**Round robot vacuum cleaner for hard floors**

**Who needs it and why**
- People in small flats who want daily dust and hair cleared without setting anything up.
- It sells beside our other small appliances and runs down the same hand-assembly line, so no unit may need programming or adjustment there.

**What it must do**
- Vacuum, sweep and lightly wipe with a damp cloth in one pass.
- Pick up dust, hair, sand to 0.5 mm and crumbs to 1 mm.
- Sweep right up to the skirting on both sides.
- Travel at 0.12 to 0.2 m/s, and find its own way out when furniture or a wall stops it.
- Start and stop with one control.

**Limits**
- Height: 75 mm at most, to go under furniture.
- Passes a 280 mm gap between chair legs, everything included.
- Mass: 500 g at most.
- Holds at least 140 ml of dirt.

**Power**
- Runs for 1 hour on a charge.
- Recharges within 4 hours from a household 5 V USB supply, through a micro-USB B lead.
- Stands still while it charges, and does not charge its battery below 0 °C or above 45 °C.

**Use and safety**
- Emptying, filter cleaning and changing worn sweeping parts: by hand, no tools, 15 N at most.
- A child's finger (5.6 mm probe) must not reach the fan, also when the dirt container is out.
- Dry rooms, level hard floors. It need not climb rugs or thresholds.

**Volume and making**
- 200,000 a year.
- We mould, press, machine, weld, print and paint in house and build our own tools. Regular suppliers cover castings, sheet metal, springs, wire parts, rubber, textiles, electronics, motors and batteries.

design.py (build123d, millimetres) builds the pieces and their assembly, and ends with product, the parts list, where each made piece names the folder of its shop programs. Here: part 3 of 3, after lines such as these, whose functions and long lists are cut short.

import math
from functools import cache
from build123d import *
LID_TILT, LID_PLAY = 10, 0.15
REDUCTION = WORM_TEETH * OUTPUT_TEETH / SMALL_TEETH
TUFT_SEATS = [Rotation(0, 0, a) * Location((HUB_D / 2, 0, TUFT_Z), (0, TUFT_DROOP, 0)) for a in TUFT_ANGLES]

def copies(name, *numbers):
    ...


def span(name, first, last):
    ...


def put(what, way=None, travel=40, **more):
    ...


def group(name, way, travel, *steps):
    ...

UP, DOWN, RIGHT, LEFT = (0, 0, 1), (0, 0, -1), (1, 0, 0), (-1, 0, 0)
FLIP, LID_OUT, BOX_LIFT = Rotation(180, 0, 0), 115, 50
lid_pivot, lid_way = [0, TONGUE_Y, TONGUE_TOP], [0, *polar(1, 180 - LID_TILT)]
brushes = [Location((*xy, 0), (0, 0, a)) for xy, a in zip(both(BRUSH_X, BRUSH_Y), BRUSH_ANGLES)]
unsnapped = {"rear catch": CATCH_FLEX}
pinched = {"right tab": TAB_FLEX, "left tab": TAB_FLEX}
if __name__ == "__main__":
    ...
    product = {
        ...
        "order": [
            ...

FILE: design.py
            *group("top", UP, 60, put("Top shell-1"), put("Turret cap-1", UP), put("Oval boss-1", UP), put(span("Short screw", 4, 6), DOWN)),
            put(span("Long screw", 10, 15), DOWN, 60), put("Bumper-1", UP), put(span("Long screw", 16, 18), DOWN, 60),
            *(step for n in (1, 2) for step in group(f"brush {n}", DOWN, 20, put(f"Brush hub-{n}"),
                                                     *(put(f"Tuft-{6 * n + k - 5}", Plane(brushes[n - 1] * seat).x_dir, 8) for k, seat in enumerate(TUFT_SEATS)))),
            put(copies("Hook pad", 1, 2), DOWN), put("Mop cloth-1", DOWN),
            {"group": "filter", "steps": [put("Filter frame-1"), put("Filter-1", DOWN)]},
            *group("dust box", UP, 60, put("Dust box-1"), put("@filter", UP), put("Box cover-1", UP)),
            put("Lid-1", lid_way, LID_OUT, turn={"at": lid_pivot, "axis": LEFT, "angle": LID_TILT}),
        ],
        "show": [
            {"move": {"button": 1.5}, "light": True, "seconds": 0.4},
            {"move": {"worm": 630 * REDUCTION, "swivel": 630, "impeller": 3600}, "seconds": 1.8, "steady": True},
            {"move": {"worm": 990 * REDUCTION, "impeller": 5800}, "seconds": 1.1, "steady": True},
            {"move": {"worm": 1305 * REDUCTION, "swivel": 945, "impeller": 7600}, "seconds": 0.9, "steady": True},
            {"move": {"button": 0}, "light": False, "seconds": 0.2}, {"move": unsnapped, "seconds": 0.2}, {"move": {"lid.turn": LID_TILT}, "seconds": 0.3},
            {"move": {"lid.slide": LID_OUT}, "seconds": 0.6}, {"move": pinched, "seconds": 0.2}, {"move": {"dust box": BOX_LIFT}, "seconds": 0.9},
        ],
    }
